**Kick-off memo: pickle castor**

Our dealers in period tableware want a pickle castor: a stand with a carrying handle, a lidded jar, and tongs that hang on the stand. Their customers set it beside old silver-plated pieces, pass it round the table and serve from it. We plan 1,500 sets a year.

**Use**
- The jar holds at least 250 ml, shows the pickles, and lifts out for washing without tools. Allow 3.5 N for contents.
- The lid comes off with one hand. It keeps out dust and flies; it need not seal.
- The tongs open at least 25 mm, close fully at a pinch under 15 N, and take no lasting set at 20 N.
- They must reach a pickle on the jar's floor, with 250 ml in the jar and the fingers out of the brine.
- When hung up, they stay at least 15 mm above the table.

**Carrying and standing**
- One hand carries the full set. The fingers need 45 mm of clear height with the lid on.
- A 40 N upward pull on the handle leaves no lasting bend.
- The set stays upright on a tray tilted 15 degrees.

**Size and mass**
- It goes on a sideboard shelf with 270 mm of clear height.
- It takes no more than 125 mm by 125 mm of table, tongs included.
- It weighs no more than 850 g empty.

**Environment**
- Vinegar, salt and wet hands; washed by hand. The tongs may hang wet through a meal.
- No lead in any metal or joint, and materials fit for food contact.
- Colour and leaf-and-flower ornament must sit well beside late Victorian silver plate.

**Cost**
- Aim for a factory cost of 90 dollars a set, with tools written off over the first three years.

Processes and suppliers are open. Please come back with a layout, a parts list and a check against each point above.

## Design

## What the hand and the table ask

An empty set of about 750 g weighs 7.4 N. With 3.5 N of contents it weighs 10.9 N, so the 40 N pull is nearly four times the full weight. It covers a jerk or a snagged cloth.

The tongs have the hardest duty. They must be soft enough to shut below 15 N, yet survive 20 N, and they live in vinegar.

## Getting a jar out from under a handle

| Choice | Option | Outcome |
|---|---|---|
| Handle | Two side loops | Take both hands to keep the set level; the brief asks for one |
| | Fixed arch overhead | Chosen: 236.5 mm high, no pivot |
| Holding the jar | Full-height sleeve | Hides the pickles; the jar must rise 104 mm to come free |
| | Low ring round the heel | Chosen: the jar is free after 14 mm |
| Hanging the tongs | From the ring round the heel | Its top is 36 mm above the table, and the tongs hang down 150 mm |
| | Hook on a handle leg | Chosen |
| Tongs | Two levers on a pivot | A joint that traps brine, and a separate spring |
| | One bent wire | Chosen |

The jar's bottom stands 22 mm above the table and its rim at 126 mm. The finial ends at 177.8 mm and the underside of the arch is at 232.5 mm, which leaves 54.7 mm for fingers. The legs leave a 92 mm gap for a jar 80.6 mm wide, or 5.7 mm a side. The jar rises, then comes forward, with its lid on if wanted.

## A foot that seats, centres and steadies

The foot is a hollow shell of 1 mm brass, 100 mm across. Its raised step seats the jar and centres the gallery ring. The rim turns under to a standing ring 92 mm across. It has about 130 cm² of surface, so a 2 mm cast foot would add some 110 g and take the set past 850 g.

The gallery has an 82 mm bore, which gives the jar 1.4 mm of play on diameter, because pressed glass varies. Its lower face offers π(42.5² − 41²) = 393 mm² for solder.

A rolled band with two separate mounts would need a seam and two more joints, all held in position. Casting band and mounts as one piece removes them. The wax die costs more to make, but the cost aim favours less handwork on every set.

## The arch under 40 N

The handle is 4 mm hard-drawn phosphor bronze rod with its legs 96 mm apart. Treated as a plain beam across the legs, the crown sees 40 × 96 / 4 = 960 N·mm. Divided by 6.28 mm³, that is 153 MPa, about half of an assumed 300 MPa yield.

Each leg enters its mount by 7.5 mm. The solder there carries 20 N on about 94 mm², or 0.2 MPa.

## Tongs that shut before they set

The claws and spring are 316 stainless steel. From bare bronze, vinegar would draw copper into the food once the silver and nickel wore through, until someone noticed. The spring is 2.3 mm spring-temper wire, with a bow of 19.5 mm radius. With a modulus of 180,000 MPa, 2.6 mm wire would take 20 N to shut. The pads sit 35 mm below the bow's centre. Bending of the upper arm and half the bow moves each claw (73,000 + 209,000) mm³ / 247,000 N·mm² = 1.14 mm per newton. The claws rest 28 mm apart, so each travels 14 mm and they meet at 12.3 N. The bow then carries 12.3 × 54.5 / 1.195 = 561 MPa.

Spring temper rules out brazing. Soft solder holds the claws and pads.

## Glass, lid and silver

The jar is the one bought component: clear pressed glass, 104 mm high, at least 4 mm thick, holding about 300 ml. The mould opens outward from the facets, and 1.2 degrees of draft frees the plunger. Clear plastic would be lighter, but it scratches and looks wrong beside silver.

The lid drops 7 mm over the neck with 1.4 mm of play. Only its weight holds it, since no seal is asked.

Apart from the claws and tong spring, all metal is lead-free copper alloy, because it solders and plates well. About 8 µm of nickel seals it under 20 µm of silver, with 30 µm on the tongs. Their steel takes an acid nickel strike first, or the plating would peel.

## Making 1,500 sets

Spinning chucks and small wax dies suit this volume. Press tools for the foot and lid would have few sets to pay for them.

| Piece | Material | Process | What the process asks |
|---|---|---|---|
| Foot | Brass C260 | Spun on a split chuck | One thickness; the turned-under rim needs the split |
| Lid | Brass C260 | Spun, engraved | Centre hole; cuts of 0.25 mm at most |
| Gallery | Phosphor bronze | Investment cast, sockets drilled | Relief flanks that follow the die's draw |
| Handle | Phosphor bronze | Rod bent | One radius, straight legs |
| Hook | Phosphor bronze | Investment cast, drilled | Solid sections to feed the metal |
| Claws | 316 stainless steel | Investment cast, drilled | Solid sections; a slow, sharp drill, as the steel work-hardens |
| Finial, finger pads | Phosphor bronze | Investment cast | Gate on the spigot or plain back |
| Tong spring | 316 stainless steel | Wire bent cold | A wide bend, no later heat above soft soldering |
| Jar | Glass | Bought | Inside draft |

## Order of assembly

1. Set the gallery over the foot's step.
2. Slide the hook up the left leg and solder it.
3. Lower the handle into the mounts. Solder both sockets and the gallery seam in one heat.
4. Put the finial's spigot through the lid and solder it from inside.
5. Push the claws onto the wire, lay on the pads and solder all four, with an acid flux for the steel.
6. Wash, buff, nickel and silver the stand, lid and tongs as three units, so the silver covers the solder.
7. Bring in the jar from the front, set on the lid and hang the tongs.

## Check against the brief

| Target | Result | Verdict |
|---|---|---|
| Jar 250 ml, visible, lifts out | About 300 ml, clear, free after 14 mm | Met |
| Lid one-handed, keeps out dust | Loose lid, lifts 7 mm to clear | Met |
| Tongs open 25 mm | 28 mm | Met |
| Shut under 15 N | 12.3 N by calculation | To be tested |
| No set at 20 N | Bow reaches 0.5% strain near 29 N, an estimate | To be tested |
| Reach the floor, fingers dry | Pads end 89 mm above the claw tips; 250 ml stands about 82 mm deep | Open: finger room at the rim needs longer arms, then a test |
| Tongs 15 mm above table | 19.75 mm | Met |
| Finger height 45 mm | 54.7 mm | Met |
| 40 N pull | Rod 153 MPa; seam averages 0.1 MPa, but the load enters at two mounts | To be tested |
| Upright at 15° | Would need a centre of mass above 160 mm; the jar's rim is at 126 mm | Met |
| Height 270 mm | 236.5 mm | Met |
| Table space 125 × 125 mm | 113 × 100 mm with tongs | Met |
| Mass 850 g | About 750 g | Met |
| Vinegar, food contact, no lead | Lead-free alloys and solder, nickel and silver; steel claws and arms, with the bronze pads 89 − 82 = 7 mm above 250 ml of brine | To be tested, for migration and wear |
| Look beside silver plate | Silvered; vine and daisy ornament | To be tested by eye on a sample |
| 90 dollars a set | Served by spinning, the one-piece gallery and the bought jar | Not costed; needs prices for pieces, plating and handwork, with tools spread over 4,500 sets |

**Weak spots still open**
- The slim handle is made for lifting. With the foot held, a front-to-back push of 2 × 300 × 6.28 / 201 = 19 N on the arch starts to bend the legs. The dealers must say whether that will do; if not, the rod must be thicker.
- High pads keep fingers dry but cost grip: only about a fifth of the spare pinch reaches the claws. Holding a 10 mm gherkin with 2 N takes about 18 N, more than the 15 N allowed for closing. Even rigid arms below the pads would still need about 15.5 N, so the dealers must agree to a harder pinch.
- With the claws on the jar's floor, the pads' centres are level with the rim, so fingers may rub the glass. The open pads span 49 mm in a 65 mm mouth, and the 8 mm left each side is less than a finger. The arms must be longer, with a higher hook if they grow by more than 4.75 mm.
- The lid's crease has an outside radius of 0.5 mm, which strains the sheet about 50%. It carries no load but may need annealing during spinning.
- Hook, pads and claws have no keys; a jig sets their angle.
- Once silver and nickel wear through at the claw tips, or on the arms where they dip in the brine, the tongs need replating for their looks. The steel beneath has no copper to speak of.
- The claws are soldered to the wire about 36 mm above their tips, so the joint dips in the brine. Where its silver wears, the tin may corrode beside the steel and loosen a claw; the wear test must cover this joint, and a claw that loosens will need a cross pin.

design.py (build123d, millimetres) builds the pieces and their assembly, and ends with product, the parts list, where each made piece names the folder of its shop programs. Its other words: bodies: what moves as one, the first standing still; joins: how the copies of a body hold; joints: a tree, each at 0 in the pose drawn; after: joints that move first; holds_by: the pair that keeps a setting, or hand, or load; lifts_off: kept on by its weight, or free to be pulled out; loose: taken away before the rest moves; order: each copy with the way it comes from, and how far; show: about six seconds of the product at work; comes_out: pulls right out; limbs: a latch, tab or flap that bends as part of its piece; carries: the load of its use; yearly: how many are made in a year; spec: the ratings, loads, sizes and flows of such a product; turn: leaves its place by turning.

FILE: design.py
from math import cos, degrees, pi, radians, sin, tan

from build123d import *


SHEET = 1.0  # foot and lid
SOLDER = 0.1  # play on diameter in every soldered socket
SPIGOT_D, SPIGOT_HOLE = 4.6, 5.0  # an as-cast spigot locates the finial

# Foot and lid: the inside from the axis outward, as (radius, height, bend radius)
GALLERY_Z, SEAT_Z = 20.0, 22.0  # the jar's seat is a raised step that centres the gallery
SEAT = [(0, SEAT_Z - SHEET, 0), (38.8, SEAT_Z - SHEET, 1), (39.6, GALLERY_Z - SHEET, 2)]
RIM = [(49, 8.3, 2.7), (49, SHEET, 3), (44.5, SHEET, 0)]  # the rim turns right under, and lies flat on the table
FOOT = [*SEAT, (44.3, GALLERY_Z - SHEET, 2), (45.7, 9.2, 2), *RIM]
LID_H, LID_LEDGE, LID_BORE_R = 25.0, 7.0, 37.5
LID = [(0, LID_H - SHEET, 0), (8.2, LID_H - SHEET, 1), (12.5, 20.8, 20), (17.1, 18.4, 1), (17.3, 16.4, 1.5), (26.3, 13.2, 40),
       (31.8, 8.9, 2), (33, LID_LEDGE, 2), (LID_BORE_R, LID_LEDGE, 1), (LID_BORE_R, 0, 0)]

GALLERY_R, GALLERY_H, GALLERY_ROUND = 42.5, 16.0, 0.8
GALLERY_WALL = 1.5
RELIEF, PANEL_Z, PANEL_H, SPRIG_ANGLE = 0.3, 7.7, 10.0, 52  # three sprigs stand in a sunk panel, front and back
LAND_W = 16.0  # the band is plain round each mount
BORDER_Z, BORDER_W = 1.3, 0.6  # the ring line below the panels
STALKS, STALK_W = [((-18, 0.6), (-1.2, -0.3), 2.8), ((-1.2, -0.3), (18, 0.6), -3.7)], 0.8  # each: start, end, sideways bow
FLOWER_AT, FLOWER_R, FLOWER_PETALS, FLOWER_PETAL_W = (7, 1), (0.9, 1.2, 3.6), 12, 1.0  # radii: eye, petals' roots, their tips
FRONDS, FROND_W = [((-8.6, 2.2), (-12.6, -0.6), -0.2), ((-8.8, 1.2), (-11.2, -4.2), -0.2), ((-8.2, 1.6), (-8.2, -4.4), 0),
                   ((-7.4, 0.6), (-5.2, -4.2), 0), ((-7, 1.8), (-3.2, -1.6), 0.1), ((-17.6, -0.2), (-13, 1), 0),
                   ((-17.2, -0.8), (-12.4, -2), 0), ((-16.8, -1.8), (-13, -4.4), 0), ((-17.8, -1.2), (-17, -4.5), 0),
                   ((-17.8, 1.9), (-15.2, 4.5), 0.2), ((-15, 3.4), (-11, 4.5), 0), ((-6.4, 3.4), (-1.4, 4.4), 0),
                   ((-3.8, 2.3), (1.8, 3.6), 0), ((-1.8, 1), (2.8, 1.6), 0), ((0.4, -0.6), (3.4, -1), 0),
                   ((-1.4, -1), (-3.2, -4.5), 0), ((-0.2, -2), (0, -4.6), 0), ((1.4, -3), (4, -4.6), 0),
                   ((11.2, -2.2), (11.8, 2.6), 0), ((12.8, -1.4), (13.6, 4.4), 0), ((14.8, -0.4), (15.4, 4), 0),
                   ((16.6, 0.6), (17.6, 4.5), 0), ((11.4, -4), (17.4, -4.2), 0), ((14.8, -3), (18.2, -2), 0)], 1.3

# Lid: an engraved sprig of vine runs round the dome
GRAVER_R, CUT_DEPTH, LINE_DEPTH = 0.75, 0.25, 0.18
SPRIG_L, PETALS, DAISY_R = 33.0, 10, (1.2, 3.4)
VINE = [((-8, 0), (8, 0), -4.2), ((8.4, 0.4), (24.6, 0.4), 2.6)]  # each cut: start, end, sideways bow
LEAVES = [((16.5, 1.8), (16.5, -4.2), 0), ((15.6, 1.4), (13.4, -3.8), 0.4), ((17.4, 1.4), (19.6, -3.8), -0.4),
          ((14.4, 1.2), (10.6, -2.2), 0.4), ((18.6, 1.2), (22.4, -2.2), -0.4), ((6.8, -3.2), (11.6, -4.2), 0.3),
          ((5.4, -0.6), (4.8, 4.2), -0.3), ((6.8, 0.2), (7.8, 4.4), 0.3), ((9, 2.4), (13, 4.4), 0.3),
          ((-5.4, -0.6), (-4.8, 4.2), 0.3), ((-6.8, 0.2), (-7.8, 4.4), -0.3), ((24, 2.4), (20, 4.4), -0.3),
          ((-6.8, -3.2), (-11.6, -4.2), -0.3)]
LID_SPRIGS, LID_VINE, LID_LINES, LID_DAISY = 5, 30.3, (24.4, 36.2), -5  # along the profile; degrees
LID_REEDS, LID_REED = 72, (21.6, 23.9)

# Handle, mounts and hook
ROD_D, LEG_X, ARCH_Z = 4.0, 48.0, 186.5  # hard-drawn rod; soft solder leaves its temper
MOUNT_Z, BALL_R, COLLAR_D, COLLAR_H = 28.5, 5.0, 6.0, 5.0
STUB_D, SADDLE_D, SADDLE_T = 6.5, 9.0, 1.1
SOCKET_DEPTH = 7.5  # mounts and claws
ROD_END_Z, ROD_CHAMFER = MOUNT_Z + COLLAR_H - SOCKET_DEPTH, 0.3
HOOK_Z, HOOK_BEAD_R, HOOK_BEAD_H = 168.0, 3.9, 4.6
HOOK_ARM_R, CRADLE_X, CRADLE_R, HOOK_H, HOOK_BALL_R = 1.9, 4.2, 4.5, 15.4, 2.1
HOOK_RINGS = [(6.2, 2.3, 0.5), (7.7, 2.5, 0.8), (9.4, 2.4, 0.8), (13.3, 2.2, 0.45)]  # height, outer radius, section radius
HOOK_SCROLL, HOOK_SCROLL_R = (-3.3, 0, -3.1), 2.3

# Jar
HEEL_PLAY = 0.7  # a side, in the gallery
JAR_H, JAR_R, FACET_H, COLUMNS, ROWS, CELL_H, JAR_TURN = 104.0, 37.0, 2.4, 20, 7, 11.4, 4
HEEL_R, HEEL_H, HEEL_ROUND, HEEL_RIBS, RIB_R, RIB_DEPTH = GALLERY_R - GALLERY_WALL - HEEL_PLAY, 16.0, 3.2, 60, 1.2, 0.4
NECK_R, MOUTH_R, JAR_FLOOR, JAR_DRAFT = LID_BORE_R - 0.7, 32.5, 7.0, 1.2
BASE_ROUND, FLOOR_ROUND, LIP_ROUND = 2.0, 6.0, 1.2
LID_Z = SEAT_Z + JAR_H - LID_LEDGE

# Finial, from the top of the lid; points are (x, z)
FINIAL_SPIGOT = 3.0
STEM = [(8.5, 0, 0), (8.5, 1, 0.3), (7.9, 1.3, 0.2), (8.5, 1.7, 0.3), (8.3, 2.4, 0.4), (6.8, 2.5, 0.2), (6, 4.2, 2), (3.2, 4.7, 0.3),
        (3.2, 5.3, 0.2), (4.3, 5.5, 0.4), (4.3, 6.6, 0.4), (3.2, 6.9, 0.2), (3.4, 8.6, 1.5), (4.6, 10, 0)]
BAR_Z, BAR_H, BAR_EDGE = 9.7, 2.1, [(-12, 1.2), (0, 5), (12, 1.2)]  # its edge in plan
NICKS, NICK_R = (0.32, 0.44, 0.56, 0.68), 0.35  # shares of that edge
GADROONS, GADROON_R, GADROON_AT = 10, 0.9, (3.1, 8.2)
PEARLS, PEARL_R, PEARL_AT = 30, 0.55, (6.0, 3.5)
SCROLL, SCROLL_R, SCROLL_EYE = (12.2, 9.5), 2.1, (0.9, 0.3)
RIB, RIB_SECTION = [(10.7, 11), (7.4, 21.5), (-0.8, 30.9)], (1.0, 2.0)
BEADS, BEAD_COUNT, BEAD_R, TOP_BEAD_Z = [(11.8, 13.4), (8.6, 22.7), (3.1, 29.9)], 6, 1.5, 32.3
SCALLOPS, SCALLOP_R, WEB = [(8.3, 14.4), (7.2, 18.2), (5.5, 21.8), (3.3, 25.2), (1, 27.2)], 1.8, 1.8
LEAF = [(0, 22.4, 0), (1, 22.4, 0), (2, 26, 5), (0.5, 29.5, 0), (0, 29.5, 0)]
DAISY_Z, DAISY_D, DAISY_T, DAISY_RAYS, RAY, RAY_DEPTH = 19.7, 6.4, 3.2, 8, (1.6, 0.55), 0.4
PEDESTAL, PEDESTAL_TOP, PEDESTAL_Z = (8.0, 5.0), (2.8, 2.0), 17.0

# Tongs; they hang from the middle of the bow
WIRE_D, WIRE_CHAMFER, BOW_R, ARM_L, ROSETTE_DOWN = 2.3, 0.3, 19.5, 103.0, 35.0  # spring-temper wire; 12 N on the pads shuts the claws
TONGS_OUT, TONGS_Z = LEG_X + CRADLE_X, HOOK_Z + HOOK_ARM_R + WIRE_D / 2 - BOW_R
ROSETTE_R, ROSETTE_BACK, ROSETTE_PETALS, PETAL_R, BOSS_R = 7.5, 0.3, 5, 5.2, 2.8
BOSS_Z, CLEFT, VEIN, VEIN_TURNS = 2.3, (5, 3.3, 0.5, 6), (4.6, 3.15, 0.3, 2.6), (-16, 0, 16)  # grooves: middle radius, height, section radius, length
BOSS_RING, BOSS_RING_Z = (3.0, 0.4), 2.7
ROSETTE = [(0, ROSETTE_BACK, 0), (ROSETTE_R + 0.1, ROSETTE_BACK, 0), (ROSETTE_R + 0.1, 3.6, 1.4), (2, 2.6, 0), (0, 2.6, 0)]
FERRULE_R, FERRULE_L, FERRULE_REEDS, FLUTE_R, FLUTE_Z, GROOVE_Z = 3.0, 11.0, 14, 0.45, (-2, -8.5), -9.3
PALM = [(-10, 2.6, 2.6), (-15, 2.4, 2.2), (-19, 3.1, 2.0), (-23.5, 4.2, 1.2)]  # height, half width, half thickness
TOE = [(0.8, 0, -17), (3, 0, -22.5), (5, 1, -29), (3.9, 4.2, -35)]  # the outer toe's middle line
TOE_R, TIP_R = (1.4, 1.6, 1.6, 1.6, 1.5, 1.2), 1.3
SCALES, SCALE_R, SCALE_W = [0.3 + 0.06 * k for k in range(6)], 1.75, 0.6  # ridges across each toe
CLAW_GAP = 2 * (BOW_R - TOE[-1][1] - TIP_R)


def profile(rows):
    """A line through (x, y, corner radius) rows."""
    with BuildLine(mode=Mode.PRIVATE) as line:
        FilletPolyline([row[:2] for row in rows], radius=[row[2] for row in rows[1:-1]])
    return line.wire()


def graver_at(wall, along, angle, depth):
    """The graver's centre when it is sunk into the outside of a turned wall; angle 0 is the front."""
    share = along / wall.length
    r, z, _ = wall @ share + (wall % share).rotate(Axis.Z, 90) * (SHEET + GRAVER_R - depth)
    return Vector(r * sin(radians(angle)), -r * cos(radians(angle)), z)


def sprig(wall, middle, count, daisy):
    """The cuts of one sprig, as arcs that dip into the wall and run out to a point at both ends."""
    rays = [Vector(0, 1).rotate(Axis.Z, 360 * k / PETALS) for k in range(PETALS)]
    cuts = [(Vector(a), Vector(b), bow) for a, b, bow in VINE + LEAVES] + [(ray * DAISY_R[0], ray * DAISY_R[1], 0) for ray in rays]
    arcs = []
    for a, b, bow in cuts:
        belly = (a + b) / 2 + (b - a).normalized().rotate(Axis.Z, 90) * bow
        points = [graver_at(wall, middle - p.Y, daisy + 360 * p.X / SPRIG_L / count, depth) for p, depth in ((a, -0.02), (belly, CUT_DEPTH), (b, -0.02))]
        arcs.append(Edge.make_three_point_arc(*points))
    return arcs


def lid_reed(angle=0):
    start, end = LID_REED
    return Edge.make_three_point_arc(*[graver_at(profile(LID), along, angle, depth) for along, depth in ((start, -0.02), ((start + end) / 2, LINE_DEPTH), (end, -0.02))])


def engraved(shell, wall, lines, patterns):
    """The shell with ring lines, and with each (arc, count) of patterns cut all round."""
    with BuildPart() as piece:
        add(shell)
        for along in lines:
            centre = graver_at(wall, along, 90, LINE_DEPTH)
            with Locations((0, 0, centre.Z)):
                Torus(centre.X, GRAVER_R, mode=Mode.SUBTRACT)
        for arc, count in patterns:
            with BuildSketch(Plane(arc @ 0, z_dir=arc % 0)):
                Circle(GRAVER_R)
            cut = sweep(path=arc, mode=Mode.PRIVATE)
            with PolarLocations(0, count):
                add(cut, clean=False, mode=Mode.SUBTRACT)
    return piece.part


def spun(rows):
    with BuildPart() as shell:
        with BuildSketch(Plane.XZ):
            with BuildLine():
                add(profile(rows))
                offset(amount=SHEET, side=Side.LEFT)
            make_face()
        revolve(axis=Axis.Z)
    return shell.part


def socket(d):
    """A drilled hole with its point, from z = 0 downward."""
    r = (d + SOLDER) / 2
    with BuildPart(mode=Mode.PRIVATE) as hole:
        with BuildSketch(Plane.XZ):
            Polygon((0, 0), (0, -SOCKET_DEPTH - r * tan(radians(31))), (r, -SOCKET_DEPTH), (r, 0), align=None)
        revolve(axis=Axis.Z)
    return hole.part


def make_foot():
    return spun(FOOT)


def raised_sprig():
    """One repeat of the gallery's vine, as seen square on."""
    rays = [Vector(0, 1).rotate(Axis.Z, 360 * k / FLOWER_PETALS) for k in range(FLOWER_PETALS)]
    petals = [(ray * FLOWER_R[1] + FLOWER_AT, ray * FLOWER_R[2] + FLOWER_AT, 0) for ray in rays]
    with BuildSketch(mode=Mode.PRIVATE) as vine:
        with BuildLine(mode=Mode.PRIVATE):
            stalks = [SagittaArc(*stalk) for stalk in STALKS]
        for stalk in stalks:
            SlotArc(stalk, STALK_W)
        with Locations(FLOWER_AT):
            Circle(FLOWER_R[0])
        for leaves, width in ((FRONDS, FROND_W), (petals, FLOWER_PETAL_W)):
            for a, b, bow in leaves:
                with BuildLine():
                    SagittaArc(a, b, bow + width / 2)
                    SagittaArc(b, a, width / 2 - bow)
                make_face()
    return vine.sketch


def mount(drilled):
    """A ball with the handle's socket, on a stub and a saddle that reach into the band at +x."""
    stub = LEG_X - GALLERY_R
    with BuildPart(mode=Mode.PRIVATE) as ball:
        Sphere(BALL_R)
        with BuildSketch():
            Circle(COLLAR_D / 2)
        extrude(amount=COLLAR_H)
        fillet(ball.edges().sort_by(Axis.Z)[-1], 0.4)
        with BuildSketch(Plane.YZ):
            Circle(STUB_D / 2)
        extrude(amount=stub)
        with BuildSketch(Plane.YZ.offset(stub - SADDLE_T)):
            Circle(SADDLE_D / 2)
        extrude(amount=SADDLE_T + GALLERY_WALL / 2)
        if drilled:
            with Locations((0, 0, COLLAR_H)):
                add(socket(ROD_D), mode=Mode.SUBTRACT)
    return ball.part


def make_gallery(drilled=True):
    skin = Face.extrude(Edge.make_circle(GALLERY_R), (0, 0, GALLERY_H))
    tops = (skin & extrude(Plane.XZ * Pos(0, PANEL_Z) * raised_sprig(), amount=GALLERY_R + 1)).faces()
    draws = ((-SPRIG_ANGLE, (1, 0, 0)), (0, (0, 1, 0)), (SPRIG_ANGLE, (-1, 0, 0)))  # each sprig's flanks run the way that its die leaves
    vine = [Solid.extrude(top.rotate(Axis.Z, angle), way) for angle, way in draws for top in tops]
    with BuildPart() as band:
        with BuildSketch():
            Circle(GALLERY_R)
            Circle(GALLERY_R - GALLERY_WALL, mode=Mode.SUBTRACT)
        extrude(amount=GALLERY_H)
        fillet(band.edges().group_by(Axis.Z)[-1].sort_by(SortBy.RADIUS)[-1], GALLERY_ROUND)
        with PolarLocations(0, 2), Locations((-LEG_X, 0, MOUNT_Z - GALLERY_Z)):
            add(mount(drilled))
        for z, height, land in ((BORDER_Z, BORDER_W, 0), (PANEL_Z, PANEL_H, LAND_W)):
            with BuildSketch(Plane.XY.offset(z - height / 2)):
                Circle(GALLERY_R + 1)
                Circle(GALLERY_R - RELIEF, mode=Mode.SUBTRACT)
                if land:
                    Rectangle(2 * LEG_X, land, mode=Mode.SUBTRACT)
            extrude(amount=height, mode=Mode.SUBTRACT)
        with PolarLocations(0, 2):
            add(vine, clean=False)
    return band.part


def make_lid():
    with BuildPart() as lid:
        add(spun(LID))
        with Locations((0, 0, LID_H)):
            Hole(SPIGOT_HOLE / 2)
    cuts = sprig(profile(LID), LID_VINE, LID_SPRIGS, LID_DAISY)
    return engraved(lid.part, profile(LID), LID_LINES, [(arc, LID_SPRIGS) for arc in cuts] + [(lid_reed(), LID_REEDS)])


def make_handle():
    leg = ARCH_Z - ROD_END_Z
    with BuildPart() as handle:
        with BuildLine(Plane.XZ):
            Line((-LEG_X, 0), (-LEG_X, leg))
            CenterArc((0, leg), LEG_X, 180, -180)
            Line((LEG_X, leg), (LEG_X, 0))
        with BuildSketch():
            with Locations((-LEG_X, 0)):
                Circle(ROD_D / 2)
        sweep()
        chamfer(handle.edges().group_by(Axis.Z)[0], ROD_CHAMFER)
    return handle.part


def make_hook(drilled=True):
    tip_x = -CRADLE_X - CRADLE_R
    with BuildPart() as hook:
        with BuildLine(Plane.XZ):
            FilletPolyline((0, 0), (tip_x, 0), (tip_x, HOOK_H), radius=CRADLE_R)
        with BuildSketch(Plane.YZ):
            Circle(HOOK_ARM_R)
        sweep()
        with BuildSketch(Plane.XZ):  # the collar round the handle's leg
            SlotOverall(2 * HOOK_BEAD_R, HOOK_BEAD_H)
            split(bisect_by=Plane.YZ)
        revolve(axis=Axis.Z)
        with Locations(HOOK_SCROLL):
            Sphere(HOOK_SCROLL_R)
        with Locations((tip_x, 0, HOOK_H)):
            Sphere(HOOK_BALL_R)
        for z, outer, r in HOOK_RINGS:
            with Locations((tip_x, 0, z)):
                Torus(outer - r, r)
        if drilled:
            Hole((ROD_D + SOLDER) / 2)
    return hook.part


def button(d, thickness):
    with BuildPart(mode=Mode.PRIVATE) as disc:
        Cylinder(d / 2, thickness)
        fillet(disc.edges().filter_by(GeomType.CIRCLE), 0.6)
    return disc.part


def make_finial():
    with BuildPart() as side:  # half of the pointed arch
        with BuildLine(Plane.XZ) as rib:
            ThreePointArc(*RIB)
        with BuildSketch(Plane(rib.line @ 0, x_dir=(0, 1, 0), z_dir=rib.line % 0)):
            Ellipse(RIB_SECTION[1], RIB_SECTION[0])
        sweep()
        row = Edge.make_three_point_arc(*[(x, 0, z) for x, z in BEADS])
        with Locations(*[row @ (k / (BEAD_COUNT - 1)) for k in range(BEAD_COUNT)]):
            Sphere(BEAD_R, rotation=(90, 0, 0))
        with Locations(*[Location((x, 0, z), (90, 0, 0)) for x, z in SCALLOPS]):
            add(button(2 * SCALLOP_R, WEB))
        split(bisect_by=Plane.YZ)
    with BuildPart() as finial:
        with BuildSketch(Plane.XZ):
            with BuildLine():
                add(profile(STEM))
                Polyline(STEM[-1][:2], (0, STEM[-1][1]), (0, -FINIAL_SPIGOT), (SPIGOT_D / 2, -FINIAL_SPIGOT), (SPIGOT_D / 2, 0), STEM[0][:2])
            make_face()
        revolve(axis=Axis.Z)
        with Locations((0, 0, GADROON_AT[1])), PolarLocations(GADROON_AT[0], GADROONS):
            Sphere(GADROON_R)
        with Locations((0, 0, PEARL_AT[1])), PolarLocations(PEARL_AT[0], PEARLS):
            Sphere(PEARL_R)
        with BuildSketch(Plane.XY.offset(BAR_Z)):  # the cross bar swells over the stem
            with BuildLine():
                edges = [ThreePointArc(*[(x, way * y) for x, y in BAR_EDGE]) for way in (1, -1)]
                Line(edges[0] @ 0, edges[1] @ 0)
                Line(edges[0] @ 1, edges[1] @ 1)
            make_face()
            with Locations(*[edge @ share for edge in edges for share in NICKS]):
                Circle(NICK_R, mode=Mode.SUBTRACT)
        extrude(amount=BAR_H)
        add(side.part)
        add(side.part.mirror(Plane.YZ))
        with Locations(*[(way * SCROLL[0], 0, SCROLL[1]) for way in (1, -1)]):
            Sphere(SCROLL_R)
        with Locations(*[Location((way * SCROLL[0], y * (SCROLL_R - 0.15), SCROLL[1]), (90, 0, 0)) for way in (1, -1) for y in (1, -1)]):
            Torus(*SCROLL_EYE, mode=Mode.SUBTRACT)
        with Locations((0, 0, TOP_BEAD_Z)):
            Sphere(BEAD_R)
        with BuildSketch(Plane.XY.offset(BAR_Z + BAR_H)):
            Ellipse(PEDESTAL[0] / 2, PEDESTAL[1] / 2)
        with BuildSketch(Plane.XY.offset(PEDESTAL_Z)):
            Ellipse(PEDESTAL_TOP[0] / 2, PEDESTAL_TOP[1] / 2)
        loft()
        with BuildSketch(Plane.XZ):  # the leaf that hangs from the point
            add(Face(profile(LEAF).close()))
        revolve(axis=Axis.Z)
        with Locations(Location((0, 0, DAISY_Z), (90, 0, 0))):
            add(button(DAISY_D, DAISY_T))
        with BuildSketch(Plane.XZ.offset(DAISY_T / 2), Plane.XZ.offset(RAY_DEPTH - DAISY_T / 2)):
            with Locations((0, DAISY_Z)), PolarLocations(DAISY_D / 4, DAISY_RAYS):
                SlotOverall(*RAY)
        extrude(amount=-RAY_DEPTH, mode=Mode.SUBTRACT)
    return finial.part

def make_jar():
    half_w, flat_r, shoulder = JAR_R * sin(pi / COLUMNS), JAR_R * cos(pi / COLUMNS), HEEL_H + ROWS * CELL_H
    corners = [Vector(flat_r, y * half_w, z * CELL_H / 2) for y, z in ((-1, -1), (1, -1), (1, 1), (-1, 1))]
    middle, facets = Vector(flat_r, 0, 0), []
    for a, b in zip(corners, corners[1:] + corners[:1]):  # the diagonals part each cell into four pyramids
        apex = (a + b + middle) / 3 + Vector(FACET_H, 0, 0)
        facets += [Face(Wire.make_polygon([p, q, apex])) for p, q in ((a, b), (b, middle), (middle, a))]
    cells = [turn * Pos(0, 0, HEEL_H + CELL_H * (row + 0.5)) for turn in PolarLocations(0, COLUMNS, 180 / COLUMNS) for row in range(ROWS)]
    ends = [Pos(0, 0, z) * RegularPolygon(JAR_R, COLUMNS).face() for z in (HEEL_H, shoulder)]
    with BuildPart() as jar:
        with BuildSketch():
            Circle(HEEL_R)
        extrude(amount=HEEL_H)
        fillet(jar.edges().sort_by(Axis.Z)[-1], HEEL_ROUND)
        fillet(jar.edges().sort_by(Axis.Z)[0], BASE_ROUND)
        with Locations((0, 0, HEEL_H - HEEL_ROUND)), PolarLocations(HEEL_R - HEEL_ROUND, HEEL_RIBS):
            Torus(HEEL_ROUND + RIB_R - RIB_DEPTH, RIB_R, major_angle=110, rotation=(90, 0, -35), align=None, mode=Mode.SUBTRACT)
        with BuildSketch(Plane.XY.offset(shoulder)):
            Circle(NECK_R)
        extrude(amount=JAR_H - shoulder)
        fillet(jar.edges().sort_by(Axis.Z)[-1], LIP_ROUND)
        add(Solid(Shell([cell * facet for cell in cells for facet in facets] + ends)), clean=False)
        with BuildSketch(Plane.XZ):
            floor_r = MOUTH_R - (JAR_H - JAR_FLOOR) * tan(radians(JAR_DRAFT))
            add(Face(profile([(0, JAR_FLOOR, 0), (floor_r, JAR_FLOOR, FLOOR_ROUND), (MOUTH_R, JAR_H, 0), (0, JAR_H, 0)]).close()))
        revolve(axis=Axis.Z, mode=Mode.SUBTRACT)
        fillet(jar.edges().group_by(Axis.Z)[-1].sort_by(SortBy.RADIUS)[0], LIP_ROUND)
    return jar.part

def make_tong_spring():
    with BuildPart() as spring:
        with BuildLine(Plane.YZ):
            Line((-BOW_R, -ARM_L), (-BOW_R, 0))
            CenterArc((0, 0), BOW_R, 180, -180)
            Line((BOW_R, 0), (BOW_R, -ARM_L))
        with BuildSketch(Plane.XY.offset(-ARM_L)):
            with Locations((0, -BOW_R)):
                Circle(WIRE_D / 2)
        sweep()
        chamfer(spring.edges().group_by(Axis.Z)[0], WIRE_CHAMFER)
    return spring.part


def make_finger_pad():
    with BuildPart() as pad:
        with BuildSketch(Plane.XZ):
            add(Face(profile(ROSETTE).close()))
        revolve(axis=Axis.Z)
        with BuildSketch():
            with PolarLocations(ROSETTE_R - PETAL_R, ROSETTE_PETALS, -90):
                Circle(PETAL_R)
        extrude(amount=5, mode=Mode.INTERSECT)
        for (middle, z, r, length), tilt, turn in [(CLEFT, 85, 90)] + [(VEIN, 80, turn - 90) for turn in VEIN_TURNS]:
            with Locations((0, 0, z)), PolarLocations(middle, ROSETTE_PETALS, turn):
                Cylinder(r, length, rotation=(0, tilt, 0), mode=Mode.SUBTRACT)
        with Locations((0, 0, BOSS_Z)):
            Sphere(BOSS_R, arc_size1=0, align=None)
        with Locations((0, 0, BOSS_RING_Z)):
            Torus(*BOSS_RING)
        Cylinder((WIRE_D + SOLDER) / 2, 3 * ROSETTE_R, rotation=(90, 0, 0), mode=Mode.SUBTRACT)  # bed for the wire
    return pad.part


def toe_line(splay):
    return Edge.make_spline([Vector(splay * x, y, z) for x, y, z in TOE])


def toe(splay):
    line = toe_line(splay)
    across = lambda share: Plane(line @ share, x_dir=(line % share).cross(Vector(1, 0, 0)), z_dir=line % share)
    with BuildPart(mode=Mode.PRIVATE) as digit:
        for k, r in enumerate(TOE_R):
            with BuildSketch(across(k / (len(TOE_R) - 1))):
                Circle(r)
        loft()
        with Locations(line @ 1):
            Sphere(TIP_R)
        with Locations(*[across(share).location for share in SCALES]):
            Cylinder(SCALE_R, SCALE_W)
    return digit.part


def make_claw(drilled=True):
    with BuildPart() as claw:
        with BuildSketch():
            Circle(FERRULE_R)
        extrude(amount=-FERRULE_L)
        fillet(claw.edges().filter_by(GeomType.CIRCLE), 0.6)
        with BuildSketch(Plane.XY.offset(FLUTE_Z[0])):
            with PolarLocations(FERRULE_R + 0.25, FERRULE_REEDS, 90):
                Circle(FLUTE_R)
        extrude(amount=FLUTE_Z[1] - FLUTE_Z[0], mode=Mode.SUBTRACT)
        with Locations((0, 0, GROOVE_Z)):
            Torus(FERRULE_R + 0.1, 0.4, mode=Mode.SUBTRACT)
        for z, half_w, half_t in PALM:
            with BuildSketch(Plane.XY.offset(z)):
                Ellipse(half_w, half_t)
        loft()
        for splay in (-1, 0, 1):
            add(toe(splay))
        if drilled:
            add(socket(WIRE_D), mode=Mode.SUBTRACT)
    return claw.part


if __name__ == "__main__":
    pad, claw = make_finger_pad(), make_claw()
    stand = Rot(0, 0, 90)  # the front faces +x, and the tongs hang at -y
    sides = [Rot(0, 0, 0), Rot(0, 0, 180)]
    tongs = stand * Pos(-TONGS_OUT, 0, TONGS_Z)
    assembly = Compound(children=[
        stand * make_foot(),  # Foot-1
        stand * Pos(0, 0, GALLERY_Z) * make_gallery(),  # Gallery-1
        stand * Pos(0, 0, ROD_END_Z) * make_handle(),  # Handle-1
        stand * Pos(-LEG_X, 0, HOOK_Z) * make_hook(),  # Hook-1
        stand * Pos(0, 0, SEAT_Z) * Rot(0, 0, JAR_TURN) * make_jar(),  # Jar-1
        stand * Pos(0, 0, LID_Z) * make_lid(),  # Lid-1
        stand * Pos(0, 0, LID_Z + LID_H) * make_finial(),  # Finial-1
        tongs * make_tong_spring(),  # Tong spring-1
        *[tongs * side * Pos(0, -BOW_R, -ROSETTE_DOWN) * Rot(90, 0, 0) * pad for side in sides],  # Finger pad
        *[tongs * side * Pos(0, -BOW_R, SOCKET_DEPTH - ARM_L) * claw for side in sides],  # Claw
    ])

MADE = {**dict.fromkeys(("Foot", "Lid"), "brass C260"),
        **dict.fromkeys(("Gallery", "Handle", "Hook", "Finial", "Finger pad"), "phosphor bronze"),
        **dict.fromkeys(("Tong spring", "Claw"), "stainless steel 316")}  # these dip in the brine
TONGS = ["Tong spring-1", "Finger pad-1", "Finger pad-2", "Claw-1", "Claw-2"]
PINCH = degrees(CLAW_GAP / 2 / (ARM_L - SOCKET_DEPTH - TOE[-1][2]))  # each arm, until the claws meet
JAR_LIFT, LID_LIFT, UNHOOK, SWING = GALLERY_Z + GALLERY_H - SEAT_Z + 3, 36, HOOK_H + 2, 25
product = {
    "name": "Pickle castor",
    "yearly": 1500,
    "pieces": {
        **{name: {"folder": name.lower().replace(" ", "_"), "material": metal, "finish": "silver"} for name, metal in MADE.items()},
        "Jar": {"bought": "pressed glass pickle jar, 300 ml", "material": "glass", "finish": "clear", "grams": 420},
    },
    "bodies": {"stand": ["Foot-1", "Gallery-1", "Handle-1", "Hook-1"], "jar": ["Jar-1"], "lid": ["Lid-1", "Finial-1"], "tongs": TONGS},
    "joins": [  # soft tin-silver solder, before plating; foot, gallery and handle locate each other, and take one heat
        ["Gallery-1", "Foot-1", "solder"], ["Handle-1", "Gallery-1", "solder"], ["Hook-1", "Handle-1", "solder"], ["Finial-1", "Lid-1", "solder"],
        *[[copy, "Tong spring-1", "solder"] for copy in TONGS[1:]],
    ],
    "joints": [
        # Jar and lid each lift clear, then leave forward; either alone can rise 55, until the finial meets the arch
        {"name": "jar", "type": "slide", "on": "stand", "moves": "jar", "at": [0, 0, SEAT_Z], "axis": [0, 0, 1], "range": [0, JAR_LIFT],
         "lifts_off": True, "comes_out": True, "holds_by": "hand"},
        {"name": "lid", "type": "slide", "on": "jar", "moves": "lid", "at": [0, 0, LID_Z], "axis": [0, 0, 1], "range": [0, LID_LIFT],
         "lifts_off": True, "comes_out": True, "holds_by": "hand"},
        # Once over the hook's tip the tongs are free in the hand, and go into the jar
        {"name": "tongs", "type": "turn-slide", "on": "stand", "moves": "tongs", "at": [0, -TONGS_OUT, TONGS_Z + BOW_R], "axis": [0, 0, 1], "about": [-1, 0, 0],
         "range": {"slide": [0, UNHOOK], "turn": [0, SWING]}, "loose": True, "holds_by": "hand"},
    ],
    "limbs": [
        {"name": name, "of": "Tong spring-1", "box": [[-WIRE_D, way * BOW_R - WIRE_D, -ARM_L - 1], [WIRE_D, way * BOW_R + WIRE_D, 0]],
         "at": [-way * BOW_R, -TONGS_OUT, TONGS_Z], "axis": [0, -way, 0], "range": [0, PINCH],
         "after": {"tongs.slide": UNHOOK, "tongs.turn": SWING}, "with": [f"Finger pad-{n}", f"Claw-{n}"]}
        for n, name, way in ((1, "front arm", -1), (2, "back arm", 1))
    ],
    "order": [
        {"put": ["Foot-1"]},
        {"put": ["Gallery-1"], "from": [0, 0, 1], "travel": 20},
        {"group": "handle", "steps": [{"put": ["Handle-1"]}, {"put": ["Hook-1"], "from": [0, 0, -1], "travel": 165}]},
        {"put": ["@handle"], "from": [0, 0, 1], "travel": 20},
        {"put": ["Jar-1"], "path": [[0, 0, JAR_LIFT], [110, 0, 0]]},
        {"group": "lid", "steps": [{"put": ["Lid-1"]}, {"put": ["Finial-1"], "from": [0, 0, 1], "travel": 10}]},
        {"put": ["@lid"], "path": [[0, 0, 12], [100, 0, 0]]},
        {"group": "tongs", "steps": [
            {"put": ["Tong spring-1"]},
            {"put": ["Claw-1", "Claw-2"], "from": [0, 0, -1], "travel": 15},
            {"put": ["Finger pad-1"], "from": [1, 0, 0], "travel": 10},
            {"put": ["Finger pad-2"], "from": [-1, 0, 0], "travel": 10}]},
        {"put": ["@tongs"], "path": [[0, 0, UNHOOK], [0, -30, 0]]},
    ],
    "show": [
        {"move": {"lid": LID_LIFT}, "seconds": 1},
        {"move": {"tongs.slide": UNHOOK}, "seconds": 0.6},
        {"move": {"tongs.turn": SWING}, "seconds": 0.6},
        *[{"move": {"front arm": angle, "back arm": angle}, "seconds": 0.55} for angle in (PINCH, 0, PINCH, 0)],
        {"move": {"tongs.turn": 0}, "seconds": 0.6},
        {"move": {"tongs.slide": 0, "lid": 0}, "seconds": 1},
    ],
    "carries": [{"on": ["Jar-1"], "newtons": 3.5}],  # a full jar of pickles
    "spec": {"size": [102, None, 241], "grams": 750, "loads": [{"on": "Handle-1", "newtons": 40, "way": [0, 0, 1], "at": [0, 0, ARCH_Z + LEG_X]}]},
}
